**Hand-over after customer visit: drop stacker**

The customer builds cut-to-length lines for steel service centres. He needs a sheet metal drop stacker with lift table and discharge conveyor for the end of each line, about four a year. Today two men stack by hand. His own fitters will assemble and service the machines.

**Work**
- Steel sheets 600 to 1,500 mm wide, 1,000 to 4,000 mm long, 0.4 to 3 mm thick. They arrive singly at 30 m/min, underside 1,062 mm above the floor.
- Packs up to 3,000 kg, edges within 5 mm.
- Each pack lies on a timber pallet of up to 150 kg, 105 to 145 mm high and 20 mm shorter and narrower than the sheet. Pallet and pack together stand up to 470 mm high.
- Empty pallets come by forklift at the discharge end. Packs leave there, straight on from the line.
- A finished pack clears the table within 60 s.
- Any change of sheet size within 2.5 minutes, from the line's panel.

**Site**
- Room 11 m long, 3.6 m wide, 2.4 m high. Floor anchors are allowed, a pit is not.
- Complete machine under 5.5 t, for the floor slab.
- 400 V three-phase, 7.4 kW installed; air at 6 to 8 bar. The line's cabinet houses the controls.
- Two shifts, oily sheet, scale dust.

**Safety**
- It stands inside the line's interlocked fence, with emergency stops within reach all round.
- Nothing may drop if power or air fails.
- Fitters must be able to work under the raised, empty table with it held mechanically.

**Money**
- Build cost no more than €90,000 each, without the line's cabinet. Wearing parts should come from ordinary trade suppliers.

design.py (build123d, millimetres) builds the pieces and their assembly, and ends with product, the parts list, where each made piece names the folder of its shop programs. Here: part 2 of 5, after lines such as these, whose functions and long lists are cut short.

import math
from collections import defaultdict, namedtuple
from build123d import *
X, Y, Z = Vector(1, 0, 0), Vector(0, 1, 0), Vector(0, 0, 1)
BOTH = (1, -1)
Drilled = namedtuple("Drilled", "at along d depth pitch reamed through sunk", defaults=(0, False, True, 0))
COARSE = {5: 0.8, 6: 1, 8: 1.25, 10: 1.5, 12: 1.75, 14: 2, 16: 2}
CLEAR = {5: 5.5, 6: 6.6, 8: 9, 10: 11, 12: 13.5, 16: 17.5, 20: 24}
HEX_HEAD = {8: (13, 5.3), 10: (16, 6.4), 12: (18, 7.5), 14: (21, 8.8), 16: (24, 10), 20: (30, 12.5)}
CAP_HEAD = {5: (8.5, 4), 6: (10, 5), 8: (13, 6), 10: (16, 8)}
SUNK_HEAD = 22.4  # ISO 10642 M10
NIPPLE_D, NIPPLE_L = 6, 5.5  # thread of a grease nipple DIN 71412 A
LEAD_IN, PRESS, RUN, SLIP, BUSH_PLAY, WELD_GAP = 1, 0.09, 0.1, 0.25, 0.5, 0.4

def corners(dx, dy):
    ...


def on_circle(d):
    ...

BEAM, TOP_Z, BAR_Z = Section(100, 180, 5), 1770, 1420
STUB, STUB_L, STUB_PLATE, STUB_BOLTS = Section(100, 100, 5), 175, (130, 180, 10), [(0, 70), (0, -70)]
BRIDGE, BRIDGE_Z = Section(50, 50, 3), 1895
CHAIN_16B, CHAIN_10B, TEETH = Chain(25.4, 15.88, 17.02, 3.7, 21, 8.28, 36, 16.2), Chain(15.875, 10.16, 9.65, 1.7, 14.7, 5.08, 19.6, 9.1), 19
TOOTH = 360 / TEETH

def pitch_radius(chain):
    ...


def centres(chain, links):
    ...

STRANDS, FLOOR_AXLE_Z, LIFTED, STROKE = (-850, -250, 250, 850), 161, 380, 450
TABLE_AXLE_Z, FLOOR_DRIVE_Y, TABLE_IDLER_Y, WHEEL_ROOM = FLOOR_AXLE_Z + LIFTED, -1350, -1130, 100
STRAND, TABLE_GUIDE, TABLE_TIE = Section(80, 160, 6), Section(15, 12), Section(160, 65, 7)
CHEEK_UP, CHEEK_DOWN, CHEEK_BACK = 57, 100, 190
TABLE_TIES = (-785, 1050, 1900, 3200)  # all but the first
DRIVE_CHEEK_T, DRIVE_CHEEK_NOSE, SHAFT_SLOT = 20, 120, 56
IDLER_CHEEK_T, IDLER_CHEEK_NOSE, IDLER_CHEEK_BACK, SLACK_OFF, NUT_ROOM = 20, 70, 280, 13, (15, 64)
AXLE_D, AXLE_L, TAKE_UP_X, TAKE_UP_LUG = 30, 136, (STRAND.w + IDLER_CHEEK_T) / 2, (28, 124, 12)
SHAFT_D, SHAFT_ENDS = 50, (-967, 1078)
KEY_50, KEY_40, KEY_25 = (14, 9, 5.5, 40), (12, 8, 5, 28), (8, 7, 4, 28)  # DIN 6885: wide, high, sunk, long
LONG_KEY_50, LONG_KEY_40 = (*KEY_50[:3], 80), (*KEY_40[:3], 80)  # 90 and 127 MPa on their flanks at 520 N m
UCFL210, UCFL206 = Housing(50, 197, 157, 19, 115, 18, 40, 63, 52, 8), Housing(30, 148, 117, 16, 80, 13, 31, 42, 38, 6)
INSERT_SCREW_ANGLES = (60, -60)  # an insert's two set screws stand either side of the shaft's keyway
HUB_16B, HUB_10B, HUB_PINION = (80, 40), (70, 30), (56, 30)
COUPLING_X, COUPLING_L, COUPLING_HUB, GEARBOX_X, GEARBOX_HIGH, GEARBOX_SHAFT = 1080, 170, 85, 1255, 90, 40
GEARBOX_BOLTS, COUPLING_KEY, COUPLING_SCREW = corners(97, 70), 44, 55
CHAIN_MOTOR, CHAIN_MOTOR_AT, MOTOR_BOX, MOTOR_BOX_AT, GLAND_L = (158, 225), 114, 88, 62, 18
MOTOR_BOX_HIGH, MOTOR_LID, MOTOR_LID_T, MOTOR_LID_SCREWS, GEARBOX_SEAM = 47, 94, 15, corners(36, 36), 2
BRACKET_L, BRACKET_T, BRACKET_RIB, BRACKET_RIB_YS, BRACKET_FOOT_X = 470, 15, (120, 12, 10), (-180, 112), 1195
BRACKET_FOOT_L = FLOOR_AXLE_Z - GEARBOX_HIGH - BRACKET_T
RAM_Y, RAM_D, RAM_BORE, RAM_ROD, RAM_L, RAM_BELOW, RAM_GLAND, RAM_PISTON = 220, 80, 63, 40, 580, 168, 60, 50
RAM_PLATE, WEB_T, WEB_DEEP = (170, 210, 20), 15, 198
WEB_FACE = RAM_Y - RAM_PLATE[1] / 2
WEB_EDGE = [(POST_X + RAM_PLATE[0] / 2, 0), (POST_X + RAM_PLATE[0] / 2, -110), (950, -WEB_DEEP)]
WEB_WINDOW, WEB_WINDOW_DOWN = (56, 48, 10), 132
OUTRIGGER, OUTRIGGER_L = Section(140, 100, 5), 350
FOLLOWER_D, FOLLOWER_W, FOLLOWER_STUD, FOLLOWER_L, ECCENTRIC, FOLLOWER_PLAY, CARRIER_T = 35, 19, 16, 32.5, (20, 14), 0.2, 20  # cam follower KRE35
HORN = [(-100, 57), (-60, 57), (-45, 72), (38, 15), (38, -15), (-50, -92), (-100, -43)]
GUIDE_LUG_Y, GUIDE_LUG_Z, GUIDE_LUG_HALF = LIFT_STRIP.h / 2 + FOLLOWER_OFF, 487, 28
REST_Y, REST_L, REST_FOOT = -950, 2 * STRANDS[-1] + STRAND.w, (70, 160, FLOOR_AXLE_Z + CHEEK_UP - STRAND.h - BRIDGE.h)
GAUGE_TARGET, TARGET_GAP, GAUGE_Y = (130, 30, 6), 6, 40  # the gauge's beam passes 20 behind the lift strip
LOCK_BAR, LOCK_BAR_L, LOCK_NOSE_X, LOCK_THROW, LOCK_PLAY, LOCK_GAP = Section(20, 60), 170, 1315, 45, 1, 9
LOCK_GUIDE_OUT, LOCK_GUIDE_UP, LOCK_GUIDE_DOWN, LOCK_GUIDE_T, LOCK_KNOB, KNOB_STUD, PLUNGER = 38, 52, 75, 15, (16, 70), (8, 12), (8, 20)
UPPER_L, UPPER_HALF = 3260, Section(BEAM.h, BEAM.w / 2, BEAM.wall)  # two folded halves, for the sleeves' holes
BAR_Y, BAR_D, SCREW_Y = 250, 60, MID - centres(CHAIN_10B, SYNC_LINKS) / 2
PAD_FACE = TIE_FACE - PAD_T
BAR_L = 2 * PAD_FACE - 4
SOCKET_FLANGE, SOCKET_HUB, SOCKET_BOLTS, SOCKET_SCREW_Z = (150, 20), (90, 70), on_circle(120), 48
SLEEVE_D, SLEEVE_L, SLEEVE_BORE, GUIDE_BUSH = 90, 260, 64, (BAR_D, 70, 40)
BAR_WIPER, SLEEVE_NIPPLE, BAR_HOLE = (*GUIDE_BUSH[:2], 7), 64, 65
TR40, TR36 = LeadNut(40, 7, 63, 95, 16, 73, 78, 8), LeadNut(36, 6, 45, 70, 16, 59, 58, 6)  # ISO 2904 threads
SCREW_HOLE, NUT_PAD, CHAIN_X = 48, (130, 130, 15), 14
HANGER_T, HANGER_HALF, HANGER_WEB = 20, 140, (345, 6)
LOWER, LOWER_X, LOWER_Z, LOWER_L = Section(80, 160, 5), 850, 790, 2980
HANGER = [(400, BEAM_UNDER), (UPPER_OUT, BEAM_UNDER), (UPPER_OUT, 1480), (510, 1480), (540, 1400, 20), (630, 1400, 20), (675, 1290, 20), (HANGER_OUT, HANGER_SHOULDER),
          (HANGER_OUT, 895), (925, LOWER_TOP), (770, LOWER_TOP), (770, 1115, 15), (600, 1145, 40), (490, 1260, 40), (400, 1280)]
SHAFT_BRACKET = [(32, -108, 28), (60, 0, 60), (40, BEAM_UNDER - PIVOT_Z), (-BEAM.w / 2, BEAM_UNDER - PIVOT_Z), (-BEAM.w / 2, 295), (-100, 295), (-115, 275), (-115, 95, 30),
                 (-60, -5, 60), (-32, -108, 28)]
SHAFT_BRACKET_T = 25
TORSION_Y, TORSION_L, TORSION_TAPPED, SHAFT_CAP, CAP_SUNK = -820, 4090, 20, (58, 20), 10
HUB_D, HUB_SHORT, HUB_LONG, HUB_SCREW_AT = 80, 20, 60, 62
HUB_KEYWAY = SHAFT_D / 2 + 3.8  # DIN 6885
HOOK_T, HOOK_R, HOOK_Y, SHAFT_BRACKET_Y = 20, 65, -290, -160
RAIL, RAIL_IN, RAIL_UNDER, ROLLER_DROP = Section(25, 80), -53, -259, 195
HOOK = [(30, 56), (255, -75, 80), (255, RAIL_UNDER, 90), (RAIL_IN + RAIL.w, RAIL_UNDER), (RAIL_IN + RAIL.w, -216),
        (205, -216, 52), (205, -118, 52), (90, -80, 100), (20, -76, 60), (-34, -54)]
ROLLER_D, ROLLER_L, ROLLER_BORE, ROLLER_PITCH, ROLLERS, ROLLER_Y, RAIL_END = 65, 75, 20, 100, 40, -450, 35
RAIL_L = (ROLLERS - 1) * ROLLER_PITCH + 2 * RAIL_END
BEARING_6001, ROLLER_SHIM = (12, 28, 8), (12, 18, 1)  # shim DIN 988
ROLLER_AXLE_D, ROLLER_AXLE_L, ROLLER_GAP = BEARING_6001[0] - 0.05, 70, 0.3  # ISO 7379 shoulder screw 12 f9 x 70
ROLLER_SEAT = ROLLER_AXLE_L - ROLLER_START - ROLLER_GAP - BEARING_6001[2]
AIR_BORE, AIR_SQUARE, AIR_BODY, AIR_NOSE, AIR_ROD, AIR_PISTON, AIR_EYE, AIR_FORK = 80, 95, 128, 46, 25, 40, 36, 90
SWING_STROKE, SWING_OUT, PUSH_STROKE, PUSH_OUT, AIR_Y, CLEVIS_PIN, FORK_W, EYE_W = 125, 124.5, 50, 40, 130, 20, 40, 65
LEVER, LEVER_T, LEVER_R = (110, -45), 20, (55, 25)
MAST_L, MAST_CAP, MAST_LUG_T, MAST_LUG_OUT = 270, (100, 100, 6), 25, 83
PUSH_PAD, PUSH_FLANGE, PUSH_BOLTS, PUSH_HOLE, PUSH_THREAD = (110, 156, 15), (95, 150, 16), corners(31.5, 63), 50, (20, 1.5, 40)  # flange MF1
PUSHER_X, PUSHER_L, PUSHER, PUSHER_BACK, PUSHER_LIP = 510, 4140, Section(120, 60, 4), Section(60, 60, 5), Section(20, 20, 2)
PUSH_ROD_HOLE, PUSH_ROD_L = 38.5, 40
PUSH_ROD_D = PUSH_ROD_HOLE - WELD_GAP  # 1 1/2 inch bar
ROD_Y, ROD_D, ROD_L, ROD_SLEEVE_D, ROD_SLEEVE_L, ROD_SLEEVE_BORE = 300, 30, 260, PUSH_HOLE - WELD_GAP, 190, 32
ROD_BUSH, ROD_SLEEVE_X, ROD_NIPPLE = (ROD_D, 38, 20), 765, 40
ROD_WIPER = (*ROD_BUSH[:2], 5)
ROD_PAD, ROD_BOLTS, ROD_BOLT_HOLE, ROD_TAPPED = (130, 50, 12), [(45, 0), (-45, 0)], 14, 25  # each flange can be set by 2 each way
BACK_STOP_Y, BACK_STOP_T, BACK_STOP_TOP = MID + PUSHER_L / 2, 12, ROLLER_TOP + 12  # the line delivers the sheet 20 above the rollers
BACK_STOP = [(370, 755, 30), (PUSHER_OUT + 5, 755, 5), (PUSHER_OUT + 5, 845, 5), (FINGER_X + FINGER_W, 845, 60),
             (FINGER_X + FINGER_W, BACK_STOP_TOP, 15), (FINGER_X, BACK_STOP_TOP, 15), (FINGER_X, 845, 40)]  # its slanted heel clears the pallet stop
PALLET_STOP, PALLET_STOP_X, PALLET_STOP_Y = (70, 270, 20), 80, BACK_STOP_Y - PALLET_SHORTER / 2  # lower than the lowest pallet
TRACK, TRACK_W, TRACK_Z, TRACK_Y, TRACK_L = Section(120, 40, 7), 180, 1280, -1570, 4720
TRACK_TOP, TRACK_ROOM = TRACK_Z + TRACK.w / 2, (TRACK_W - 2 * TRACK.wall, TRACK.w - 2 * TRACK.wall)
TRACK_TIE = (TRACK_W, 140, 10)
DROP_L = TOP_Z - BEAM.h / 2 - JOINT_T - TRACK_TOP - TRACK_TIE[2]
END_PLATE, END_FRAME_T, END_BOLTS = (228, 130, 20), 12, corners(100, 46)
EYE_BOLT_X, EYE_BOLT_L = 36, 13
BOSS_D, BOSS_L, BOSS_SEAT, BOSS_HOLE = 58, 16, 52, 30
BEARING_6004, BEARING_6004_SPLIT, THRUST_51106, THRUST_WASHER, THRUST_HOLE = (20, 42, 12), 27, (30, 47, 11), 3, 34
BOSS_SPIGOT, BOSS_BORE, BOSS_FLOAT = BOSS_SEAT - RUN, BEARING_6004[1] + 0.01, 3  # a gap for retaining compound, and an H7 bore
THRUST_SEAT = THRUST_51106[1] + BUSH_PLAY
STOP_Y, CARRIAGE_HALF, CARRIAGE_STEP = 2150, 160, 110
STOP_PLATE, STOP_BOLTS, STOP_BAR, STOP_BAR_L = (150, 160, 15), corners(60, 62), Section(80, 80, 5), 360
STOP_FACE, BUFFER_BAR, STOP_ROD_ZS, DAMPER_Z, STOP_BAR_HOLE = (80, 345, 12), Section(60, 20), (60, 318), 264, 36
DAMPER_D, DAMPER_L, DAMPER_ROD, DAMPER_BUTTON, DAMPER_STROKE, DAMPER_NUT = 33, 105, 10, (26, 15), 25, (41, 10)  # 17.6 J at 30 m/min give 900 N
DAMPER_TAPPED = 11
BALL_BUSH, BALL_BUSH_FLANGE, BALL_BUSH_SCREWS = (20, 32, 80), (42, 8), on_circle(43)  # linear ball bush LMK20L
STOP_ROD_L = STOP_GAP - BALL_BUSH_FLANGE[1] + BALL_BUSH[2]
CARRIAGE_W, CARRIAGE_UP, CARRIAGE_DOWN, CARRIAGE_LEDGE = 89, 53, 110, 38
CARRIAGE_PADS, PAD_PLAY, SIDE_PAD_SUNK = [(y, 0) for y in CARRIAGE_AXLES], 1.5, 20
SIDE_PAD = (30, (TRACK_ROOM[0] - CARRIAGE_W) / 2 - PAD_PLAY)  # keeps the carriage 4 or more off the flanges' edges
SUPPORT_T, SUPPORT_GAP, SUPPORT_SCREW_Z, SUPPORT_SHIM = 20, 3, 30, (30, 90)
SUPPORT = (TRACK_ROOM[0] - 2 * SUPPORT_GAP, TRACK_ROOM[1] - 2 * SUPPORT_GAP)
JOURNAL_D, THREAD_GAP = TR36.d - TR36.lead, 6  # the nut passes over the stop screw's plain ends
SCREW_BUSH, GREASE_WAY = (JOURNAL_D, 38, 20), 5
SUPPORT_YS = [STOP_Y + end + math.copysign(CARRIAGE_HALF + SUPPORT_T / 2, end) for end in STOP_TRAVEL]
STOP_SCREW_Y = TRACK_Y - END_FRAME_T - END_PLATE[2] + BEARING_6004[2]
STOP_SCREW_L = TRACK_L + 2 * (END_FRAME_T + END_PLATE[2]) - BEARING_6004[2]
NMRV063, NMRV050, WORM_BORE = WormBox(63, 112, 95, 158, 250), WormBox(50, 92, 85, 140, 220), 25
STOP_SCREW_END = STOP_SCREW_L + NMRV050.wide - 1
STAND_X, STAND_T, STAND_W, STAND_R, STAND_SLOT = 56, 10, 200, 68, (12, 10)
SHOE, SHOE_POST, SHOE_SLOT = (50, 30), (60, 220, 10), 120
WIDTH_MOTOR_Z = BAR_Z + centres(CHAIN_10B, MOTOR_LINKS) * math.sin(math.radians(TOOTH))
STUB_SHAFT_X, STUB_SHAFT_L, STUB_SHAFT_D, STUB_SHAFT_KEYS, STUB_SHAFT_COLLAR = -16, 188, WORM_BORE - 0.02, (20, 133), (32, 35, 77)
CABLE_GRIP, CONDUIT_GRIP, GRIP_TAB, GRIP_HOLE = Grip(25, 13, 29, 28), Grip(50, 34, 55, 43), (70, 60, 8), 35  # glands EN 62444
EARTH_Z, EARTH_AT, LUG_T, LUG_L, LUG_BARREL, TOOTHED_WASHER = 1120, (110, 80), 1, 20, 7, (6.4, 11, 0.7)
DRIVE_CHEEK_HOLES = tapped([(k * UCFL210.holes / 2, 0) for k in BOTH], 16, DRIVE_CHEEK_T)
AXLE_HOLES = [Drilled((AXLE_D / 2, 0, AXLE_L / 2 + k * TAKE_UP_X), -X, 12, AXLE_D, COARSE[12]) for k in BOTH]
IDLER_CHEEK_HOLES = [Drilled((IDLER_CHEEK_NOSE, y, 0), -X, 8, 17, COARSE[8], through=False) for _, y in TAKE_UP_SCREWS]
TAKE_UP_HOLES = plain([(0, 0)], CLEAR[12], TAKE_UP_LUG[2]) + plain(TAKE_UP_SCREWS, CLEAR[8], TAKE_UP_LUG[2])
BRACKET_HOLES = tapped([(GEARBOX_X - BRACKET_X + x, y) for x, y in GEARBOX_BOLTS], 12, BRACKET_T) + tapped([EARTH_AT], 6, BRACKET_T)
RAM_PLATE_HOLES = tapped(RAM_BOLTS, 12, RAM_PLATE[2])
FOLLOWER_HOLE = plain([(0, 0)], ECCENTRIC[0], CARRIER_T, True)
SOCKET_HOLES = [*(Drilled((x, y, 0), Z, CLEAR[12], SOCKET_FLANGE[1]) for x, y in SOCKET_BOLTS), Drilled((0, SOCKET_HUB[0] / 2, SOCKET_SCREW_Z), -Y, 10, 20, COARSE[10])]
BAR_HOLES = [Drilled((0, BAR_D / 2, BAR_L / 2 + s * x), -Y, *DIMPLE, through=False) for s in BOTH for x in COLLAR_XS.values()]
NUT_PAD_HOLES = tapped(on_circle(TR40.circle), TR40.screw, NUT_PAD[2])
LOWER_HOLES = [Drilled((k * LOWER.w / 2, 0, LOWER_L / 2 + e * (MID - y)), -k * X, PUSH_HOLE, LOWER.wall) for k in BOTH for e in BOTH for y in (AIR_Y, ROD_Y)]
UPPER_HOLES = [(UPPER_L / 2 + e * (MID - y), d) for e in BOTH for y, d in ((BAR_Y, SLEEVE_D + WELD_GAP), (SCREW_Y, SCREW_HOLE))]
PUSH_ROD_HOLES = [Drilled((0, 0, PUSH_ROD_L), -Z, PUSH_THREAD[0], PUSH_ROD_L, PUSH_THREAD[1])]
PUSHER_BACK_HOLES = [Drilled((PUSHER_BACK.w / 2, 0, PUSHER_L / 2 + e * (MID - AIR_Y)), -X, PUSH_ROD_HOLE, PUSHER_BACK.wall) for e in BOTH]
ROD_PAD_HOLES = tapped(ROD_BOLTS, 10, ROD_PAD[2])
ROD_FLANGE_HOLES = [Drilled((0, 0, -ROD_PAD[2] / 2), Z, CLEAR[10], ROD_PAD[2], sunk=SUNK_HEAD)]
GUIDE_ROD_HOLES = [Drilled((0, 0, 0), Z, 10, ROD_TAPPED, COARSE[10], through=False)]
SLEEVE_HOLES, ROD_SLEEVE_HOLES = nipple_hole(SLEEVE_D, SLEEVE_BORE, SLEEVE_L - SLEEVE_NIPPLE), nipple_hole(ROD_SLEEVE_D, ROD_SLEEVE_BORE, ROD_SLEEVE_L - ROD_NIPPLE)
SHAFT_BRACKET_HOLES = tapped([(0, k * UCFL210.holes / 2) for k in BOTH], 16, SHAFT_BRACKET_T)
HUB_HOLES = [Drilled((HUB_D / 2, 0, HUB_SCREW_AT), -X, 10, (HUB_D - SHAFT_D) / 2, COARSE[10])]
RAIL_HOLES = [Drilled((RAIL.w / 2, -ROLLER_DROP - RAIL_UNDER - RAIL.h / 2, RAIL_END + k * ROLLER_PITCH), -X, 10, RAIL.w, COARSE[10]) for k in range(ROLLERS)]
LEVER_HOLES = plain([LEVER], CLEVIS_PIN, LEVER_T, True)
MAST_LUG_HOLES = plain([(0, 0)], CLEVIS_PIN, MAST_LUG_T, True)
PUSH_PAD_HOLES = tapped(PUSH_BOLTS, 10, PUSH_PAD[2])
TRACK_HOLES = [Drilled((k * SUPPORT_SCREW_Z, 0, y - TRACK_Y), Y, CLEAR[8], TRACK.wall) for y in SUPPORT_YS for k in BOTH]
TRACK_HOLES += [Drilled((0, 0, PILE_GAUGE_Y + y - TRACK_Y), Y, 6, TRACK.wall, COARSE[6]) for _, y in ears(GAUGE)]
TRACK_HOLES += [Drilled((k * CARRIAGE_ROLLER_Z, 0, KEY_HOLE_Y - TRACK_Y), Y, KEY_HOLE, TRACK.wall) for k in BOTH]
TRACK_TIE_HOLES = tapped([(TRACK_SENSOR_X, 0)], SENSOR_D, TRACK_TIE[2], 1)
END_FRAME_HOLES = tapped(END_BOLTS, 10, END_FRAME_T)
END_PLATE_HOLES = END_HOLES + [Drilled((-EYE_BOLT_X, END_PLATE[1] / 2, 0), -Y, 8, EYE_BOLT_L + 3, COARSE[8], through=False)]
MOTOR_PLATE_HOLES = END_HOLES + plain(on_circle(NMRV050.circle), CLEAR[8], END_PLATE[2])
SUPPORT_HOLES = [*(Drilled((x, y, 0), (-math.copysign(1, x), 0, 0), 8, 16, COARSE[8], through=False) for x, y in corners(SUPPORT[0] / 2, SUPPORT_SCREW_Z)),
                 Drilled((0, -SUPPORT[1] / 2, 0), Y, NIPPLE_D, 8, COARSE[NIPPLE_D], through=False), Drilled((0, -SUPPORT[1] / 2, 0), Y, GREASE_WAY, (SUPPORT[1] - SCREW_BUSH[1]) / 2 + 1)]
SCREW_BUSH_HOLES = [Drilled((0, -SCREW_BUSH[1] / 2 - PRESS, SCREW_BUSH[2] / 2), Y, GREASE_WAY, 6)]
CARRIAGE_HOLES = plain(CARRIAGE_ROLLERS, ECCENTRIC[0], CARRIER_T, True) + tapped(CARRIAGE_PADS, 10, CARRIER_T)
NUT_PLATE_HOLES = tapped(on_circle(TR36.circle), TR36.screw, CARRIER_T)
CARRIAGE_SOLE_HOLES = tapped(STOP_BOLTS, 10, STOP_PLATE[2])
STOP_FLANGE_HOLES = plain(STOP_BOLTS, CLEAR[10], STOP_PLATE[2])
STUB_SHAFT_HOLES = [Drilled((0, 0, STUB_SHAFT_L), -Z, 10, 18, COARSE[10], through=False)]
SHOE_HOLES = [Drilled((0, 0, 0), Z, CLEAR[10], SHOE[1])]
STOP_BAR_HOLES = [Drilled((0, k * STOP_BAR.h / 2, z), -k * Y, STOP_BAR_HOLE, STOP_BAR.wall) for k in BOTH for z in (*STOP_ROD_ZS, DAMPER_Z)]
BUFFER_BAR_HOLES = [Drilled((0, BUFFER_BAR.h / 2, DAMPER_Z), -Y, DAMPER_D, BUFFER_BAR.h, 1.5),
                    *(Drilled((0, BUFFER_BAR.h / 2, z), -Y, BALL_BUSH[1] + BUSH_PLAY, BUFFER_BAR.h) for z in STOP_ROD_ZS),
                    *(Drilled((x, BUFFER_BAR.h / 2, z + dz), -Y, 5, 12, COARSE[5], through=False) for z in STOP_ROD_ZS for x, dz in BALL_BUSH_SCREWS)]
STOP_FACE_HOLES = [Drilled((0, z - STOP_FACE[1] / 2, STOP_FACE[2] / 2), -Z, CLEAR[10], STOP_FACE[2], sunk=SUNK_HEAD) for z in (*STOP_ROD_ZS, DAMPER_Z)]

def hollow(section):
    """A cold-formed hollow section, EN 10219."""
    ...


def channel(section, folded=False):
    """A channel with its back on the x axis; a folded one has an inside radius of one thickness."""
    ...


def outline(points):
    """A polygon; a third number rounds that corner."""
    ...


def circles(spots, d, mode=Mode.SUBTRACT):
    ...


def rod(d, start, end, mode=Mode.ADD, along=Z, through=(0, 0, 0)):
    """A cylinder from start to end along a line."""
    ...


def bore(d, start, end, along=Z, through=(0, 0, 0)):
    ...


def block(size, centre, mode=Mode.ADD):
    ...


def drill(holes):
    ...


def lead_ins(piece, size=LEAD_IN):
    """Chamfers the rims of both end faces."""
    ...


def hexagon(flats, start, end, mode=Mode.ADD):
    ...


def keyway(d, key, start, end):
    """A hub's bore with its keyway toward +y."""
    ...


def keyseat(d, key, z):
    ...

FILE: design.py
def make_pallet_stop():
    """Reaches under the drive shaft and ends the table: the empty pallet is run back against it, so that it rises clear of the back stops."""
    reach = PALLET_STOP_Y - TABLE_TIES[-1]
    neck, high, thick = PALLET_STOP
    with BuildPart() as piece:
        with BuildSketch():
            add(outline([(0, 0), (reach + neck, 0, 40), (reach + neck, high, 40), (reach, high, 10), (reach, neck, 30), (reach - WHEEL_ROOM, neck, 30), (0, TABLE_TIE.w)]))
        extrude(amount=thick / 2, both=True)
    return piece.part


def make_lift_web():
    """Runs unbroken from ram to ram; the strands butt against it, and the chains return through its windows. 140 MPa there under a full pack of the shortest sheets."""
    with BuildPart() as piece:
        with BuildSketch():
            add(outline(WEB_EDGE + [(-x, y) for x, y in reversed(WEB_EDGE)]))
            with Locations(*[(x, -WEB_WINDOW_DOWN) for x in STRANDS]):
                RectangleRounded(*WEB_WINDOW, mode=Mode.SUBTRACT)
        extrude(amount=WEB_T / 2, both=True)
    return piece.part


def make_ram_plate():
    with BuildPart() as piece:
        with BuildSketch():
            RectangleRounded(*RAM_PLATE[:2], 6)
            Circle(RAM_D / 2 + 1, mode=Mode.SUBTRACT)
        extrude(amount=RAM_PLATE[2] / 2, both=True)
        drill(RAM_PLATE_HOLES)
    return piece.part


def make_table_rest():
    """Carries the lowered table's nose, which a short pack would tip on its way out."""
    with BuildPart() as piece:
        extrude(hollow(BRIDGE), REST_L)
    return piece.part


def make_rest_foot():
    """Shimmed on site until the chains of both conveyors are level."""
    with BuildPart() as piece:
        with BuildSketch():
            RectangleRounded(*REST_FOOT[:2], 5)
            circles([(0, k * (REST_FOOT[1] / 2 - 25)) for k in BOTH], CLEAR[12])
        extrude(amount=REST_FOOT[2] / 2, both=True)
    return piece.part


def make_gauge_target():
    with BuildPart() as piece:
        with BuildSketch():
            RectangleRounded(*GAUGE_TARGET[:2], 5)
        extrude(amount=GAUGE_TARGET[2] / 2, both=True)
    return piece.part


def make_outrigger():
    with BuildPart() as piece:
        extrude(hollow(OUTRIGGER), OUTRIGGER_L)
    return piece.part


def make_guide_horn():
    with BuildPart() as piece:
        with BuildSketch():
            add(outline(HORN))
        extrude(amount=CARRIER_T / 2, both=True)
        drill(FOLLOWER_HOLE)
    return piece.part


def make_guide_lug():
    with BuildPart() as piece:
        with BuildSketch():
            add(outline([(-24, -GUIDE_LUG_HALF, 15), (WEB_FACE - GUIDE_LUG_Y, -GUIDE_LUG_HALF), (WEB_FACE - GUIDE_LUG_Y, GUIDE_LUG_HALF), (-24, GUIDE_LUG_HALF, 15)]))
        extrude(amount=CARRIER_T / 2, both=True)
        drill(FOLLOWER_HOLE)
    return piece.part


def make_drive_cheek():
    """The drive shaft drops into its slot with sprockets and bearings on."""
    with BuildPart() as piece:
        with BuildSketch():
            add(outline([(-CHEEK_BACK, -CHEEK_DOWN), (DRIVE_CHEEK_NOSE, -CHEEK_DOWN), (DRIVE_CHEEK_NOSE, CHEEK_UP, 20), (-WHEEL_ROOM, CHEEK_UP), (-CHEEK_BACK, 25)]))
            with Locations((0, CHEEK_UP)):
                SlotCenterToCenter(2 * CHEEK_UP, SHAFT_SLOT, rotation=90, mode=Mode.SUBTRACT)
        extrude(amount=DRIVE_CHEEK_T / 2, both=True)
        drill(DRIVE_CHEEK_HOLES)
    return piece.part


def make_idler_cheek(back=IDLER_CHEEK_BACK, up=CHEEK_UP):
    """Its slot gives the axle half a pitch back and a pitch and a half forward."""
    with BuildPart() as piece:
        with BuildSketch():
            half = TAKE_UP_LUG[1] / 2
            add(outline([(-back, -88), (-WHEEL_ROOM, -88), (IDLER_CHEEK_NOSE, -half), (IDLER_CHEEK_NOSE, half), (0, half), (-back, up)]))
            with Locations((IDLER_CHEEK_NOSE, 0)):
                SlotCenterToCenter(2 * (IDLER_CHEEK_NOSE + SLACK_OFF), AXLE_D + SLIP, mode=Mode.SUBTRACT)
                RectangleRounded(2 * NUT_ROOM[0], NUT_ROOM[1], 4, mode=Mode.SUBTRACT)
        extrude(amount=IDLER_CHEEK_T / 2, both=True)
        drill(IDLER_CHEEK_HOLES)
    return piece.part


def make_tail_cheek():
    return make_idler_cheek(CHEEK_BACK, 20)


def make_take_up_lug():
    with BuildPart() as piece:
        with BuildSketch():
            RectangleRounded(*TAKE_UP_LUG[:2], 3)
        extrude(amount=TAKE_UP_LUG[2] / 2, both=True)
        drill(TAKE_UP_HOLES)
    return piece.part


def make_idler_axle():
    with BuildPart() as piece:
        with BuildSketch():
            Circle(AXLE_D / 2)
        extrude(amount=AXLE_L)
        drill(AXLE_HOLES)
    return piece.part


def make_motor_bracket():
    with BuildPart() as piece:
        with BuildSketch():
            add(outline([(0, -CHEEK_BACK), (BRACKET_L, -CHEEK_BACK, 4), (BRACKET_L, DRIVE_CHEEK_NOSE, 3), (0, DRIVE_CHEEK_NOSE)]))
        extrude(amount=BRACKET_T / 2, both=True)
        drill(BRACKET_HOLES)
    return piece.part


def make_bracket_rib():
    with BuildPart() as piece:
        with BuildSketch():
            add(outline([(0, 0), (BRACKET_L, 0), (BRACKET_L, BRACKET_RIB[1]), (0, BRACKET_RIB[0])]))
        extrude(amount=BRACKET_RIB[2] / 2, both=True)
    return piece.part


def make_bracket_foot():
    with BuildPart() as piece:
        extrude(hollow(BRIDGE), BRACKET_FOOT_L)
    return piece.part


# Width adjustment and side beams
def make_guide_bar():
    """The stop collars' screws stand in its dimples."""
    with BuildPart() as piece:
        with BuildSketch():
            Circle(BAR_D / 2)
        extrude(amount=BAR_L)
        drill(BAR_HOLES)
    return piece.part


def make_bar_socket():
    with BuildPart() as piece:
        rod(SOCKET_FLANGE[0], 0, SOCKET_FLANGE[1])
        rod(SOCKET_HUB[0], 0, SOCKET_HUB[1])
        bore(BAR_D + RUN, 0, SOCKET_HUB[1])
        lead_ins(piece)
        drill(SOCKET_HOLES)
    return piece.part


def make_upper_beam_half():
    with BuildPart() as piece:
        extrude(channel(UPPER_HALF, folded=True), UPPER_L)
        for z, d in UPPER_HOLES:
            bore(d, 0, UPPER_HALF.wall, Y, (0, 0, z))
    return piece.part


def make_guide_sleeve(d=SLEEVE_D, length=SLEEVE_L, inside=SLEEVE_BORE, bush=GUIDE_BUSH, wiper=BAR_WIPER, holes=SLEEVE_HOLES):
    """A tube with a seat for a bush and a wiper in each end; a nipple fills the room between the bushes with grease."""
    seat = bush[2] + wiper[2]
    with BuildPart() as piece:
        rod(d, 0, length)
        bore(inside, 0, length)
        bore(bush[1], 0, seat)
        bore(bush[1], length - seat, length)
        lead_ins(piece)
        drill(holes)
    return piece.part


def make_rod_sleeve():
    return make_guide_sleeve(ROD_SLEEVE_D, ROD_SLEEVE_L, ROD_SLEEVE_BORE, ROD_BUSH, ROD_WIPER, ROD_SLEEVE_HOLES)


def make_guide_bush(bush=GUIDE_BUSH, holes=()):
    """A trade bush, bored out. It runs greased on ground stock bar, so the clearance is in the bore; it also takes up the scatter of the welded sleeves."""
    with BuildPart() as piece:
        rod(bush[1] + PRESS, 0, bush[2])
        bore(bush[0] + BUSH_PLAY, 0, bush[2])
        lead_ins(piece)
        drill(holes)
    return piece.part


def make_rod_bush():
    return make_guide_bush(ROD_BUSH)


def make_screw_bush():
    return make_guide_bush(SCREW_BUSH, SCREW_BUSH_HOLES)


def make_nut_pad():
    with BuildPart() as piece:
        with BuildSketch():
            RectangleRounded(*NUT_PAD[:2], 10)
            Circle(SCREW_HOLE / 2, mode=Mode.SUBTRACT)
        extrude(amount=NUT_PAD[2] / 2, both=True)
        drill(NUT_PAD_HOLES)
    return piece.part


def make_hanger():
    """Carries the lower beam round the room in which the rail swings."""
    with BuildPart() as piece:
        with BuildSketch():
            add(outline(HANGER))
        extrude(amount=HANGER_T / 2, both=True)
    return piece.part


def make_hanger_web():
    with BuildPart() as piece:
        with BuildSketch():
            Rectangle(2 * HANGER_HALF - HANGER_T, HANGER_WEB[0])
        extrude(amount=HANGER_WEB[1] / 2, both=True)
    return piece.part


def make_lower_beam():
    with BuildPart() as piece:
        extrude(hollow(LOWER), LOWER_L)
        drill(LOWER_HOLES)
    return piece.part


def make_shaft_bracket():
    """Its self-aligning bearing unit is lined up on the shaft before its bolts are tightened."""
    with BuildPart() as piece:
        with BuildSketch():
            add(outline(SHAFT_BRACKET))
            Circle(SHAFT_SLOT / 2, mode=Mode.SUBTRACT)
        extrude(amount=SHAFT_BRACKET_T / 2, both=True)
        drill(SHAFT_BRACKET_HOLES)
    return piece.part


def make_mast():
    with BuildPart() as piece:
        extrude(hollow(STUB), MAST_L)
    return piece.part


def make_mast_cap():
    with BuildPart() as piece:
        with BuildSketch():
            RectangleRounded(*MAST_CAP[:2], 2 * STUB.wall)
            Circle(4, mode=Mode.SUBTRACT)
        extrude(amount=MAST_CAP[2] / 2, both=True)
    return piece.part


def make_mast_lug():
    with BuildPart() as piece:
        with BuildSketch():
            add(outline([(-MAST_LUG_OUT, -14), (-25, -14), (-12, -21), (21, -21, 20), (21, 28, 20), (-MAST_LUG_OUT, 62)]))
        extrude(amount=MAST_LUG_T / 2, both=True)
        drill(MAST_LUG_HOLES)
    return piece.part


# Swinging rails and pushers
def make_shaft_cap(size=SHAFT_CAP, sunk=CAP_SUNK):
    with BuildPart() as piece:
        rod(size[0], 0, size[1])
        bore(CLEAR[10], 0, size[1])
        bore(CAP_HEAD[10][0] + 2, size[1] - sunk, size[1])
        lead_ins(piece)
    return piece.part


def make_hub():
    """Keyed toward +x, anywhere along the shaft. A rail's four hubs are welded while they sit on their shaft and keys."""
    with BuildPart() as piece:
        rod(HUB_D, 0, HUB_SHORT + HUB_LONG)
        bore(SHAFT_D + SLIP, 0, HUB_SHORT + HUB_LONG)
        lead_ins(piece)
        Box(HUB_KEYWAY, KEY_50[0], HUB_SHORT + HUB_LONG, align=(Align.MIN, Align.CENTER, Align.MIN), mode=Mode.SUBTRACT)
        drill(HUB_HOLES)
    return piece.part


def make_hook():
    """The sheet's edge runs through its throat."""
    with BuildPart() as piece:
        with BuildSketch():
            add(outline(HOOK))
            Circle(HOOK_R)
            Circle((HUB_D + WELD_GAP) / 2, mode=Mode.SUBTRACT)
        extrude(amount=HOOK_T / 2, both=True)
    return piece.part


def make_lever():
    with BuildPart() as piece:
        with BuildSketch():
            along = Vector(LEVER).normalized()
            across = Z.cross(along)
            lean = (LEVER_R[0] - LEVER_R[1]) / Vector(LEVER).length
            left, right = (along * lean + across * k * math.sqrt(1 - lean**2) for k in BOTH)
            with BuildLine():
                for side in (left, right):
                    Line(side * LEVER_R[0], Vector(LEVER) + side * LEVER_R[1])
                ThreePointArc(*(way * LEVER_R[0] for way in (left, -along, right)))
                ThreePointArc(*(Vector(LEVER) + way * LEVER_R[1] for way in (right, along, left)))
            make_face()
            Circle((HUB_D + WELD_GAP) / 2, mode=Mode.SUBTRACT)
        extrude(amount=LEVER_T / 2, both=True)
        drill(LEVER_HOLES)
    return piece.part


def make_roller_rail():
    with BuildPart() as piece:
        with BuildSketch():
            Rectangle(RAIL.w, RAIL.h)
        extrude(amount=RAIL_L)
        drill(RAIL_HOLES)
    return piece.part


def make_roller():
    with BuildPart() as piece:
        rod(ROLLER_D, 0, ROLLER_L)
        bore(ROLLER_BORE, 0, ROLLER_L)
        bore(BEARING_6001[1] - PRESS, 0, BEARING_6001[2])
        bore(BEARING_6001[1] - PRESS, ROLLER_SEAT, ROLLER_L)
        lead_ins(piece)
    return piece.part


def make_cylinder_pad():
    with BuildPart() as piece:
        with BuildSketch():
            RectangleRounded(*PUSH_PAD[:2], 6)
            Circle(PUSH_HOLE / 2, mode=Mode.SUBTRACT)
        extrude(amount=PUSH_PAD[2] / 2, both=True)
        drill(PUSH_PAD_HOLES)
    return piece.part


def make_pusher_bar():
    with BuildPart() as piece:
        extrude(hollow(PUSHER), PUSHER_L)
    return piece.part


def make_pusher_back():
    with BuildPart() as piece:
        extrude(hollow(PUSHER_BACK), PUSHER_L)
        drill(PUSHER_BACK_HOLES)
    return piece.part


def make_pusher_lip():
    with BuildPart() as piece:
        extrude(hollow(PUSHER_LIP), PUSHER_L)
    return piece.part


def make_back_stop():
    """The sheet's tail passes over its finger and drops in front of it; the end stop's face then pushes the sheet back against it.
    A sagging sheet lifts its edges, so the finger meets it where it bears on the rollers."""
    with BuildPart() as piece:
        with BuildSketch():
            add(outline(BACK_STOP))
        extrude(amount=BACK_STOP_T / 2, both=True)
    return piece.part


def make_rod_pad():
    with BuildPart() as piece:
        with BuildSketch():
            RectangleRounded(*ROD_PAD[:2], 5)
        extrude(amount=ROD_PAD[2] / 2, both=True)
        drill(ROD_PAD_HOLES)
    return piece.part


def make_rod_flange():
    """Tightened on its pad, over shims if need be, once its rod lies in the bushes."""
    with BuildPart() as piece:
        with BuildSketch():
            RectangleRounded(*ROD_PAD[:2], 5)
            circles(ROD_BOLTS, ROD_BOLT_HOLE)
        extrude(amount=ROD_PAD[2] / 2, both=True)
        drill(ROD_FLANGE_HOLES)
    return piece.part


def make_guide_rod(d=ROD_D, length=ROD_L):
    with BuildPart() as piece:
        rod(d, 0, length)
        lead_ins(piece)
        drill(GUIDE_ROD_HOLES)
    return piece.part


def make_push_rod():
    """Welded into a hole in the pusher, it takes the rod coupler's M20x1.5 stud."""
    with BuildPart() as piece:
        rod(PUSH_ROD_D, 0, PUSH_ROD_L)
        lead_ins(piece)
        drill(PUSH_ROD_HOLES)
    return piece.part


# Central beam and end stop
def make_track_channel():
    with BuildPart() as piece:
        extrude(channel(TRACK), TRACK_L)
        drill(TRACK_HOLES)
    return piece.part


def make_track_tie():
    """Its hole takes a limit switch, or vents a drop."""
    with BuildPart() as piece:
        with BuildSketch():
            RectangleRounded(*TRACK_TIE[:2], 5)
        extrude(amount=TRACK_TIE[2] / 2, both=True)
        drill(TRACK_TIE_HOLES)
    return piece.part


def make_drop():
    with BuildPart() as piece:
        extrude(hollow(BEAM), DROP_L)
    return piece.part


def make_end_frame():
    with BuildPart() as piece:
        with BuildSketch():
            RectangleRounded(*END_PLATE[:2], 6)
            Rectangle(TRACK_ROOM[0] + 2, TRACK_ROOM[1] + 2, mode=Mode.SUBTRACT)
            Rectangle(TRACK_W - 2 * TRACK.h + 2, END_PLATE[1], align=(Align.CENTER, Align.MAX), mode=Mode.SUBTRACT)
        extrude(amount=END_FRAME_T / 2, both=True)
        drill(END_FRAME_HOLES)
    return piece.part


def make_end_plate():
    with BuildPart() as piece:
        with BuildSketch():
            RectangleRounded(*END_PLATE[:2], 6)
            Circle(BOSS_SEAT / 2, mode=Mode.SUBTRACT)
        extrude(amount=END_PLATE[2] / 2, both=True)
        drill(END_PLATE_HOLES)
    return piece.part


def make_bearing_boss():
    """The stop screw's 6004 bearing floats in it."""
    with BuildPart() as piece:
        rod(BOSS_D, 0, BOSS_L)
        rod(BOSS_SPIGOT, 0, BOSS_L + END_PLATE[2])
        bore(BOSS_HOLE, 0, BOSS_L + END_PLATE[2])
        bore(BOSS_BORE, BOSS_L - BOSS_FLOAT, BOSS_L + END_PLATE[2])
        lead_ins(piece)
    return piece.part


def make_motor_plate():
    """Its 51106 bearing takes the sheet's knock, with the screw in tension."""
    with BuildPart() as piece:
        with BuildSketch():
            RectangleRounded(*END_PLATE[:2], 6)
            Circle(THRUST_HOLE / 2, mode=Mode.SUBTRACT)
        extrude(amount=END_PLATE[2] / 2, both=True)
        bore(THRUST_SEAT, END_PLATE[2] / 2 - THRUST_51106[2], END_PLATE[2] / 2)
        drill(MOTOR_PLATE_HOLES)
    return piece.part


def make_screw_support():
    """Carries a plain length of the screw and ends the carriage's travel."""
    with BuildPart() as piece:
        with BuildSketch():
            RectangleRounded(*SUPPORT, 10)
            Circle(SCREW_BUSH[1] / 2, mode=Mode.SUBTRACT)
        extrude(amount=SUPPORT_T / 2, both=True)
        drill(SUPPORT_HOLES)
    return piece.part


def make_support_shim():
    """Chosen thicker or thinner to suit the welded track."""
    with BuildPart() as piece:
        with BuildSketch():
            RectangleRounded(*SUPPORT_SHIM, 3)
            circles([(0, k * SUPPORT_SCREW_Z) for k in BOTH], CLEAR[8])
        extrude(amount=SUPPORT_GAP / 2, both=True)
    return piece.part


def make_side_pad():
    return make_shaft_cap(SIDE_PAD, SIDE_PAD_SUNK)


def make_carriage_side():
    with BuildPart() as piece:
        with BuildSketch():
            add(outline([(-CARRIAGE_HALF, -CARRIAGE_DOWN), (CARRIAGE_HALF, -CARRIAGE_DOWN), (CARRIAGE_HALF, -CARRIAGE_LEDGE),
                         (CARRIAGE_STEP, -CARRIAGE_LEDGE), (CARRIAGE_STEP, CARRIAGE_UP), (-CARRIAGE_HALF, CARRIAGE_UP)]))
        extrude(amount=CARRIER_T / 2, both=True)
        drill(CARRIAGE_HOLES)
    return piece.part


def make_nut_plate():
    with BuildPart() as piece:
        with BuildSketch():
            Rectangle(CARRIAGE_W, 2 * CARRIAGE_LEDGE)
            Circle((TR36.body + WELD_GAP) / 2, mode=Mode.SUBTRACT)
        extrude(amount=CARRIER_T / 2, both=True)
        drill(NUT_PLATE_HOLES)
    return piece.part


def make_carriage_sole():
    with BuildPart() as piece:
        with BuildSketch():
            RectangleRounded(*STOP_PLATE[:2], 8)
        extrude(amount=STOP_PLATE[2] / 2, both=True)
        drill(CARRIAGE_SOLE_HOLES)
    return piece.part


def make_stop_flange():
    with BuildPart() as piece:
        with BuildSketch():
            RectangleRounded(*STOP_PLATE[:2], 8)
        extrude(amount=STOP_PLATE[2] / 2, both=True)
        drill(STOP_FLANGE_HOLES)
    return piece.part


def make_stop_bar():
    with BuildPart() as piece:
        extrude(hollow(STOP_BAR), STOP_BAR_L)
        drill(STOP_BAR_HOLES)
    return piece.part


def make_buffer_bar():
    with BuildPart() as piece:
        with BuildSketch():
            Rectangle(BUFFER_BAR.w, BUFFER_BAR.h)
        extrude(amount=STOP_FACE[1])
        drill(BUFFER_BAR_HOLES)
    return piece.part


def make_stop_rod():
    return make_guide_rod(BALL_BUSH[0], STOP_ROD_L)

def make_stop_face():
    """The sheet strikes it in line with the damper."""
    with BuildPart() as piece:
        with BuildSketch():
            RectangleRounded(*STOP_FACE[:2], 6)
        extrude(amount=STOP_FACE[2] / 2, both=True)
        drill(STOP_FACE_HOLES)
    return piece.part


def make_shoe_post():
    with BuildPart() as piece:
        with BuildSketch():
            add(outline([(-SHOE_POST[0] / 2, 0), (SHOE_POST[0] / 2, 0), (SHOE_POST[0] / 2, SHOE_POST[1], 15), (-SHOE_POST[0] / 2, SHOE_POST[1], 15)]))
            with Locations((0, SHOE_POST[1] - 20 - SHOE_SLOT / 2)):
                SlotCenterToCenter(SHOE_SLOT, CLEAR[10], rotation=90, mode=Mode.SUBTRACT)
        extrude(amount=SHOE_POST[2] / 2, both=True)
    return piece.part


def make_chain_shoe():
    """Raised in its slot, it tightens the chain between the width screws."""
    with BuildPart() as piece:
        rod(SHOE[0], 0, SHOE[1])
        lead_ins(piece)
        drill(SHOE_HOLES)
    return piece.part


def make_motor_stand():
    """Its slots tighten the motor chain."""
    with BuildPart() as piece:
        with BuildSketch():
            foot = TRACK_TOP - WIDTH_MOTOR_Z
            add(outline([(-STAND_W / 2, foot), (STAND_W / 2, foot), (STAND_R, STAND_R, 30), (-STAND_R, STAND_R, 30)]))
            Circle(SCREW_HOLE / 2, mode=Mode.SUBTRACT)
            with Locations(*on_circle(NMRV063.circle)):
                SlotCenterToCenter(*STAND_SLOT, mode=Mode.SUBTRACT)
        extrude(amount=STAND_T / 2, both=True)
    return piece.part


# Standard parts
def make_bolt(d, length):
    with BuildPart() as piece:
        hexagon(HEX_HEAD[d][0], 0, HEX_HEAD[d][1])
        rod(d, -length, 0)
    return piece.part


def make_cap_screw(d, length):
    with BuildPart() as piece:
        rod(CAP_HEAD[d][0], 0, d)
        rod(d, -length, 0)
        hexagon(CAP_HEAD[d][1], 0.45 * d, d, Mode.SUBTRACT)
    return piece.part


def make_set_screw(d, length):
    with BuildPart() as piece:
        rod(d, -length, 0)
        hexagon(d / 2, -0.39 * length, 0, Mode.SUBTRACT)
    return piece.part


def make_sunk_screw(d, length):
    with BuildPart() as piece:
        Cone(d / 2, SUNK_HEAD / 2, (SUNK_HEAD - d) / 2, align=(Align.CENTER, Align.CENTER, Align.MAX))
        rod(d, -length, 0)
        hexagon(6, -4, 0, Mode.SUBTRACT)
    return piece.part


def make_nut(d, high):
    with BuildPart() as piece:
        hexagon(HEX_HEAD[d][0], 0, high)
        bore(d, 0, high)
    return piece.part


def make_eye_bolt():
    with BuildPart() as piece:
        rod(8, -EYE_BOLT_L, 0)
        rod(20, 0, 6)
        with Locations(Plane((0, 0, 19), z_dir=Y)):
            Torus(14, 4)
    return piece.part


def make_roller_axle():
    with BuildPart() as piece:
        rod(10, -16, 0)
        rod(ROLLER_AXLE_D, 0, ROLLER_AXLE_L)
        rod(18, ROLLER_AXLE_L, ROLLER_AXLE_L + 9)
        hexagon(6, ROLLER_AXLE_L + 4, ROLLER_AXLE_L + 9, Mode.SUBTRACT)
    return piece.part


def make_ring(inside, outside, wide):
    """A washer, a shim, a bearing or one of its rings, without teeth or balls"""
    with BuildPart() as piece:
        rod(outside, 0, wide)
        bore(inside, 0, wide)
    return piece.part


def make_key(key):
    with BuildPart() as piece:
        with BuildSketch(Plane((0, 0, 0), Z, Y)):
            SlotOverall(key[3], key[0])
        extrude(amount=key[1])
    return piece.part


def make_clevis_pin(grip):
    with BuildPart() as piece:
        rod(CLEVIS_PIN - 0.08, -grip / 2 - 5, grip / 2)
        rod(CLEVIS_PIN + 8, grip / 2, grip / 2 + 4)
        bore(CLEVIS_PIN, -grip / 2 - 1.4, -grip / 2 - 0.1)
        rod(CLEVIS_PIN - 1, -grip / 2 - 1.4, -grip / 2 - 0.1)
    return piece.part


def make_circlip():
    with BuildPart() as piece:
        with BuildSketch():
            Circle(CLEVIS_PIN / 2 + 3)
            Circle((CLEVIS_PIN - 1) / 2, mode=Mode.SUBTRACT)
            Rectangle(CLEVIS_PIN, 3, align=(Align.MIN, Align.CENTER), mode=Mode.SUBTRACT)
        extrude(amount=1.2)
    return piece.part


def make_collar(inside, outside, wide):
    with BuildPart() as piece:
        rod(outside, -wide / 2, wide / 2)
        bore(inside, -wide / 2, wide / 2)
        bore(10, 0, outside, Y)
    return piece.part


def make_grease_nipple():
    with BuildPart() as piece:
        rod(NIPPLE_D, -NIPPLE_L, 0)
        hexagon(7, 0, 3)
        rod(4.5, 3, 7)
        rod(6.5, 7, 10.5)
        chamfer(piece.edges().group_by(Axis.Z)[-1], 1.5)
    return piece.part


def make_lock_knob():
    with BuildPart() as piece:
        rod(KNOB_STUD[0], -KNOB_STUD[1], 0)
        rod(LOCK_KNOB[0], 0, LOCK_KNOB[1])
        chamfer(piece.edges().group_by(Axis.Z)[-1], 3)
    return piece.part


def make_spring_plunger():
    """Its pin stands 3 out when free, and is drawn pressed in to 1."""
    with BuildPart() as piece:
        rod(4, 0, LOCK_PLAY)
        rod(PLUNGER[0], LOCK_PLAY, LOCK_PLAY + PLUNGER[1])
        hexagon(PLUNGER[0] / 2, PLUNGER[1] - 3, LOCK_PLAY + PLUNGER[1], Mode.SUBTRACT)
    return piece.part


def make_gland(grip):
    with BuildPart() as piece:
        rod(grip.thread, -GRIP_TAB[2], grip.high)
        hexagon(grip.flats, 0, 5)
        hexagon(grip.flats, 10, grip.high - 6)
        bore(grip.cable + SLIP, -GRIP_TAB[2], grip.high)
    return piece.part


def make_earth_lug():
    with BuildPart() as piece:
        rod(11, 0, LUG_T)
        block((LUG_L, 6, LUG_T), (LUG_L / 2, 0, LUG_T / 2))
        rod(LUG_BARREL, LUG_L / 2, LUG_L, along=X, through=(0, 0, (LUG_BARREL + LUG_T) / 2))
        bore(CLEAR[6], 0, LUG_T)
    return piece.part


def make_cam_follower():
    """Its collar sets the roller by 1 either way; the collar is drawn concentric"""
    with BuildPart() as piece:
        rod(ECCENTRIC[0], -ECCENTRIC[1], 0)
        rod(FOLLOWER_STUD, -FOLLOWER_L, 0)
        rod(27, 0, 1)
        rod(FOLLOWER_D, 1, FOLLOWER_W)
        hexagon(8, FOLLOWER_W - 5, FOLLOWER_W, Mode.SUBTRACT)
    return piece.part


# Bought units
def chain_links(chain, hidden):
    """An inner and an outer link. Their rounds are drawn as facets, and square where the chain runs inside a tube"""
    def studs(radius, sides):
        with BuildSketch() as sketch, GridLocations(chain.pitch, 0, 2, 1):
            RegularPolygon(radius, sides)
        return sketch.sketch

    eye = [X * chain.pitch / 2 + (X * chain.high / 2).rotate(Axis.Z, angle) for angle in range(-120, 121, 30)] + [Y * 0.35 * chain.high]
    square = [Vector(chain.pitch + chain.high, -k * chain.high) / 2 for k in BOTH]
    plate = outline([(k * spot.X, k * spot.Y) for k in BOTH for spot in (square if hidden else eye)])
    with BuildPart() as inner:
        extrude(plate, chain.inside / 2 + chain.plate, both=True)
        Box(4 * chain.pitch, 2 * chain.high, chain.inside, mode=Mode.SUBTRACT)
        extrude(studs(chain.roller / 2, 4 if hidden else 12), chain.inside / 2, both=True)
        extrude(studs(0.56 * chain.pin, 4 if hidden else 8), chain.over, both=True, mode=Mode.SUBTRACT)
    with BuildPart() as outer:
        extrude(plate, chain.inside / 2 + 2 * chain.plate, both=True)
        if not hidden:
            extrude(studs(chain.pin / 2, 8), chain.over / 2, both=True)
        Box(4 * chain.pitch, 2 * chain.high, chain.inside + 2 * chain.plate + 0.3, mode=Mode.SUBTRACT)
        extrude(studs(chain.pin / 2, 4), chain.inside / 2 + 2 * chain.plate, both=True)
    return inner.solid(), outer.solid()


def make_chain(chain, links, tube=0):
    """A closed chain round wheels at the origin and further along x; its return run passes through a tube of the given length."""
    radius, length, run = pitch_radius(chain), centres(chain, links), (links - TEETH) / 2
    kinds = {hidden: chain_links(chain, hidden) for hidden in (False, True)}

    def pin(k):
        back, k = divmod(k % links, links / 2)
        turn = math.radians(max(k - run, 0) * TOOTH)
        spot = Vector(min(k, run) * chain.pitch + radius * math.sin(turn), radius * math.cos(turn))
        return X * length - spot if back else spot

    def link(k):
        middle = (pin(k) + pin(k + 1)) / 2
        hidden = middle.Y < 0 and abs(middle.X - length / 2) < tube / 2 - chain.pitch
        return kinds[hidden][k % 2].moved(Location(Plane(middle, pin(k + 1) - pin(k), Z)))

    return Compound([link(k) for k in range(links)])


def teeth(chain):
    """The rim of a sprocket, with a tooth toward +y."""
    seat, flare = chain.roller / 2 + 0.1, math.radians(25)
    lip = Vector(-seat * math.sin(flare), seat * math.cos(flare))
    tip = lip + Vector(math.cos(flare), math.sin(flare)) * 0.5 * chain.pitch
    with BuildSketch() as gap:
        with BuildLine():
            ThreePointArc(lip, (-seat, 0), (lip.X, -lip.Y))
            Polyline((lip.X, -lip.Y), (tip.X, -tip.Y), (tip.X + seat, 0), tip, lip)
        make_face()
    with BuildSketch() as rim:
        Circle(pitch_radius(chain) + 0.22 * chain.pitch)
        with PolarLocations(pitch_radius(chain), TEETH, -90):
            add(gap.sketch, mode=Mode.SUBTRACT)
    extrude(rim.sketch, chain.tooth / 2, both=True)


def hub_middle(chain, hub):
    return round((hub[1] - chain.tooth) / 2)


def make_sprocket(chain, hub, d, key, screw):
    with BuildPart() as piece:
        teeth(chain)
        rod(hub[0], -chain.tooth / 2, hub[1] - chain.tooth / 2)
        keyway(d, key, -chain.tooth, hub[1])
        bore(screw, 0, hub[0], Y, (0, 0, hub[1] / 2))
    return piece.part


def make_idler_wheel():
    with BuildPart() as piece:
        teeth(CHAIN_16B)
        rod(80, -18, 18)
        bore(42.1, -18, 18)
        bore(52.1, -12.05, 12.05)
    return piece.part


def make_idler_sleeve():
    with BuildPart() as piece:
        rod(42, -STRAND.w / 2 + SLIP, STRAND.w / 2 - SLIP)
        rod(52, -12, 12)
        bore(AXLE_D + SLIP, -STRAND.w, STRAND.w)
    return piece.part


def make_keyed_shaft(start=SHAFT_ENDS[0], end=SHAFT_ENDS[1], holes=()):
    """Bright stock with a keyway from end to end."""
    with BuildPart() as piece:
        with BuildSketch(Plane.XY.offset(start)):
            Circle(SHAFT_D / 2)
            with Locations((0, SHAFT_D / 2)):
                Rectangle(KEY_50[0], 2 * KEY_50[2], mode=Mode.SUBTRACT)
        extrude(amount=end - start)
        drill(holes)
    return piece.part


def make_torsion_shaft():
    return make_keyed_shaft(0, TORSION_L, [Drilled((0, 0, 0), Z, 10, TORSION_TAPPED, COARSE[10], through=False)])  # keyed stock, as it is too long for the mill


def make_bearing_housing(size):
    ear = (size.long - size.holes) / 2
    lean = math.asin((size.high / 2 - ear) / (size.holes / 2))
    root = (size.high / 2 * math.sin(lean), size.high / 2 * math.cos(lean))
    tip = (size.holes / 2 + ear * math.sin(lean), ear * math.cos(lean))
    with BuildPart() as piece:
        with BuildSketch():
            with BuildLine():
                for i, j in corners(1, 1):
                    Line((i * root[0], j * root[1]), (i * tip[0], j * tip[1]))
                for k in BOTH:
                    ThreePointArc((root[0], k * root[1]), (0, k * size.high / 2), (-root[0], k * root[1]))
                    ThreePointArc((k * tip[0], tip[1]), (k * size.long / 2, 0), (k * tip[0], -tip[1]))
            make_face()
            circles([(k * size.holes / 2, 0) for k in BOTH], size.hole)
        extrude(amount=size.flange, dir=Z)
        rod(size.high - 6, 0, size.deep)
        fillet(piece.edges().group_by(Axis.Z)[-1], 6)
        bore(size.ring + RUN, 0, size.deep)
        bore(size.ring + 10 + RUN, 9.95, size.deep - 7.95)
    return piece.part


def make_bearing_insert(size):
    with BuildPart() as piece:
        rod(size.ring, 3, 3 + size.wide)
        rod(size.ring + 10, 10, size.deep - 8)
        bore(size.bore, 0, 3 + size.wide)
        for angle in INSERT_SCREW_ANGLES:
            bore(size.screw, 0, size.ring, Y.rotate(Axis.Z, angle), (0, 0, insert_screw(size)))
    return piece.part


def insert_screw(size):
    return (size.deep + 3 + size.wide) / 2


def make_coupling():
    """Two toothed hubs and the duplex chain that joins them."""
    with BuildPart() as piece:
        rod(COUPLING_HUB, -COUPLING_L / 2, COUPLING_L / 2)
        for z in (-24, -3, 18):
            rod(126, z, z + 6)
        with PolarLocations(55, 18):
            Cylinder(5, 54)
        keyway(SHAFT_D, KEY_50, -COUPLING_L / 2, -1)
        keyway(GEARBOX_SHAFT, KEY_40, -1, COUPLING_L / 2)
        for k in BOTH:
            bore(10, 0, 60, Y, (0, 0, k * COUPLING_SCREW))
    return piece.part


def motor(d, length):
    """A finned IEC motor along z, with its fan cowl over the brake or encoder and its terminal box toward +y."""
    with BuildPart() as piece:
        rod(d - 26, 0, length - 10)
        rod(d - 8, 0, 14)
        with BuildSketch(Plane.XY.offset(22)):
            with PolarLocations(d / 2 - 10, 20, 9):
                Rectangle(16, 4)
        extrude(amount=length * 0.62 - 22)
        rod(d, length * 0.62, length)
        fillet(piece.edges().group_by(Axis.Z)[-1], 24)
        with BuildSketch(Plane((0, d / 2 - 25, MOTOR_BOX_AT), Z, Y)):
            RectangleRounded(MOTOR_BOX, MOTOR_BOX, 8)
        extrude(amount=25 + MOTOR_BOX_HIGH - MOTOR_LID_T)
        lid = Plane((0, d / 2 + MOTOR_BOX_HIGH, MOTOR_BOX_AT), Z, Y)
        with BuildSketch(lid):
            RectangleRounded(MOTOR_LID, MOTOR_LID, 10)
        extrude(amount=-MOTOR_LID_T)
        chamfer(piece.edges().group_by(Axis.Y)[-1], 3)
        with BuildSketch(lid):
            circles(MOTOR_LID_SCREWS, 8, Mode.ADD)
        extrude(amount=3)
        with BuildSketch(), PolarLocations(d / 2 - 7, 4, 45):
            Circle(8)
        extrude(amount=14)
        with BuildSketch(), PolarLocations(d / 2 - 6, 4, 45):
            RegularPolygon(5, 6, major_radius=False)
        extrude(amount=19)
        rod(24, -MOTOR_BOX / 2 - GLAND_L, 0, along=X, through=(0, d / 2 + GLAND_L, MOTOR_BOX_AT))
    return piece.part


def motor_gland(d):
    return Vector(-MOTOR_BOX / 2 - GLAND_L, d / 2 + GLAND_L, MOTOR_BOX_AT)


def make_chain_gearmotor():
    """An inline helical gearbox on feet, with a lifting eye and a seam between its case and cover."""
    drive = motor(*CHAIN_MOTOR)
    section = outline([(-92, -GEARBOX_HIGH + 6, 25), (92, -GEARBOX_HIGH + 6, 25), (92, 112, 70), (-92, 112, 70)])
    with BuildPart() as piece:
        with BuildSketch(Plane.XY.offset(-80)):
            add(section)
        extrude(amount=160)
        fillet(piece.edges().group_by(Axis.Z)[-1], 18)
        fillet(piece.edges().group_by(Axis.Z)[0], 6)
        with BuildSketch():
            add(section)
            offset(amount=-GEARBOX_SEAM, mode=Mode.SUBTRACT)
        extrude(amount=GEARBOX_SEAM, mode=Mode.SUBTRACT)
        rod(84, -88, -80)
        rod(110, 80, CHAIN_MOTOR_AT)
        block((176, 20, 226), (0, 10 - GEARBOX_HIGH, 0))
        for z, x in GEARBOX_BOLTS:
            bore(CLEAR[12], -GEARBOX_HIGH, 20 - GEARBOX_HIGH, Y, (x, 0, z))
        rod(22, 105, 119, along=Y, through=(0, 0, 50))
        with Locations(Plane((0, 132, 50), z_dir=X)):
            Torus(14, 4)
        with Locations((0, 0, CHAIN_MOTOR_AT)):
            add(drive)
        bore(GEARBOX_SHAFT + RUN, -88, -20)
        bore(60 + RUN, -70.05, -49.95)
    return piece.part


def make_chain_gearmotor_shaft():
    with BuildPart() as piece:
        rod(GEARBOX_SHAFT, COUPLING_X - GEARBOX_X + 1, -22)
        rod(60, -70, -50)
        keyseat(GEARBOX_SHAFT, LONG_KEY_40, COUPLING_X - GEARBOX_X + COUPLING_KEY)
    return piece.part


def worm_motor_seat(size):
    return Location(Plane((-size.centres - 32, size.centres, size.wide / 2), Z, -X))


def make_worm_gearmotor(size):
    """A worm box on its output face, with the motor toward -x."""
    drive = motor(size.motor, size.long)
    with BuildPart() as piece:
        with BuildSketch(Plane.XY.offset(5)):
            with Locations((0, 15)):
                RectangleRounded(2 * size.centres + 18, 2 * size.centres + 48, 14)
        extrude(amount=size.wide - 10)
        rod(size.circle + 18, 0, size.wide)
        rod(76, 0, size.centres + 32, along=-X, through=(0, size.centres, size.wide / 2))
        with Locations(worm_motor_seat(size)):
            add(drive)
        bore(40 + RUN, 0, size.wide)
        for z in (0, size.wide - 1):
            bore(62, z, z + 1)
        bore(60 + RUN, 29.95, size.wide - 29.95)
        for x, y in on_circle(size.circle):
            bore(8, 0, 16, through=(x, y, 0))
    return piece.part


def make_worm_output(size):
    with BuildPart() as piece:
        rod(40, 0, size.wide)
        rod(60, 30, size.wide - 30)
        keyway(WORM_BORE, KEY_25, 0, size.wide)
    return piece.part


def make_stub_shaft():
    """Joins the width gearmotor to its sprocket."""
    with BuildPart() as piece:
        rod(STUB_SHAFT_D, 0, STUB_SHAFT_L)
        rod(*STUB_SHAFT_COLLAR)
        lead_ins(piece)
        for z in STUB_SHAFT_KEYS:
            keyseat(WORM_BORE, KEY_25, z)
        drill(STUB_SHAFT_HOLES)
    return piece.part


def make_width_screw():
    """Right-hand toward +z, left-hand toward -z, plain between."""
    shoulder = PAD_FACE - 3 - UCFL206.wide
    with BuildPart() as piece:
        rod(TR40.d, -shoulder, shoulder)
        rod(UCFL206.bore, 3 - PAD_FACE, PAD_FACE - 3)
        for k in BOTH:
            keyseat(TR40.d, KEY_40, k * (CHAIN_X + hub_middle(CHAIN_10B, HUB_10B)))
    return piece.part


def make_stop_screw():
    """Threaded only between its supports. Even with pinned ends its longest free span would whirl no lower than 335 rpm; it runs at 280."""
    with BuildPart() as piece:
        rod(BEARING_6004[0] + 0.01, -24, 0)  # k5
        rod(24, 0, 6)
        rod(JOURNAL_D, 6, STOP_SCREW_L)
        rod(TR36.d, *(y + e * (SUPPORT_T / 2 + THREAD_GAP) - STOP_SCREW_Y for e, y in zip(BOTH, SUPPORT_YS)))
        rod(WORM_BORE, STOP_SCREW_L, STOP_SCREW_END)
        bore(10, STOP_SCREW_END - 18, STOP_SCREW_END)
        keyseat(WORM_BORE, (*KEY_25[:3], 2 * KEY_25[3]), STOP_SCREW_END)  # open at the end: the key goes in after the gearmotor
    return piece.part


def make_lead_nut(size):
    nipple = make_grease_nipple()
    with BuildPart() as piece:
        with BuildSketch():
            Circle(size.flange / 2)
            circles(on_circle(size.circle), CLEAR[size.screw])
        extrude(amount=size.thick)
        rod(size.body, 0, size.long)
        with Locations(Plane((0, size.flange / 2 - 0.5, size.thick / 2), z_dir=Y)):
            add(nipple)
        bore(size.d + RUN, 0, size.long)
    return piece.part


def make_ball_bush():
    with BuildPart() as piece:
        with BuildSketch():
            RectangleRounded(BALL_BUSH_FLANGE[0], BALL_BUSH_FLANGE[0], 4)
            circles(BALL_BUSH_SCREWS, CLEAR[5])
        extrude(amount=BALL_BUSH_FLANGE[1])
        rod(BALL_BUSH[1], BALL_BUSH_FLANGE[1] - BALL_BUSH[2], 0)
        bore(BALL_BUSH[0] + RUN, -BALL_BUSH[2], BALL_BUSH_FLANGE[1])
    return piece.part


def make_damper():
    """Threaded all along, with its front face on z = 0 and its adjuster at the back."""
    with BuildPart() as piece:
        rod(DAMPER_D, -DAMPER_L, 0)
        rod(20, -DAMPER_L - 10, 0)
        bore(DAMPER_ROD + RUN, -20, 0)
        bore(2 * DAMPER_ROD + RUN, -30 - DAMPER_STROKE, -20)
    return piece.part


def make_damper_rod():
    """The stop face is screwed to its button."""
    top = DAMPER_STROKE + DAMPER_BUTTON[1]
    with BuildPart() as piece:
        rod(2 * DAMPER_ROD, -30, -20)
        rod(DAMPER_ROD, -20, DAMPER_STROKE)
        rod(DAMPER_BUTTON[0], DAMPER_STROKE, top)
        bore(10, top - DAMPER_TAPPED, top)
    return piece.part


def make_damper_nut():
    with BuildPart() as piece:
        hexagon(DAMPER_NUT[0], 0, DAMPER_NUT[1])
        bore(DAMPER_D, 0, DAMPER_NUT[1])
    return piece.part


def air_port(stroke, rear, side):
    return side * (AIR_SQUARE / 2 + 14) + Z * (AIR_BODY + stroke - 18 if rear else 18)
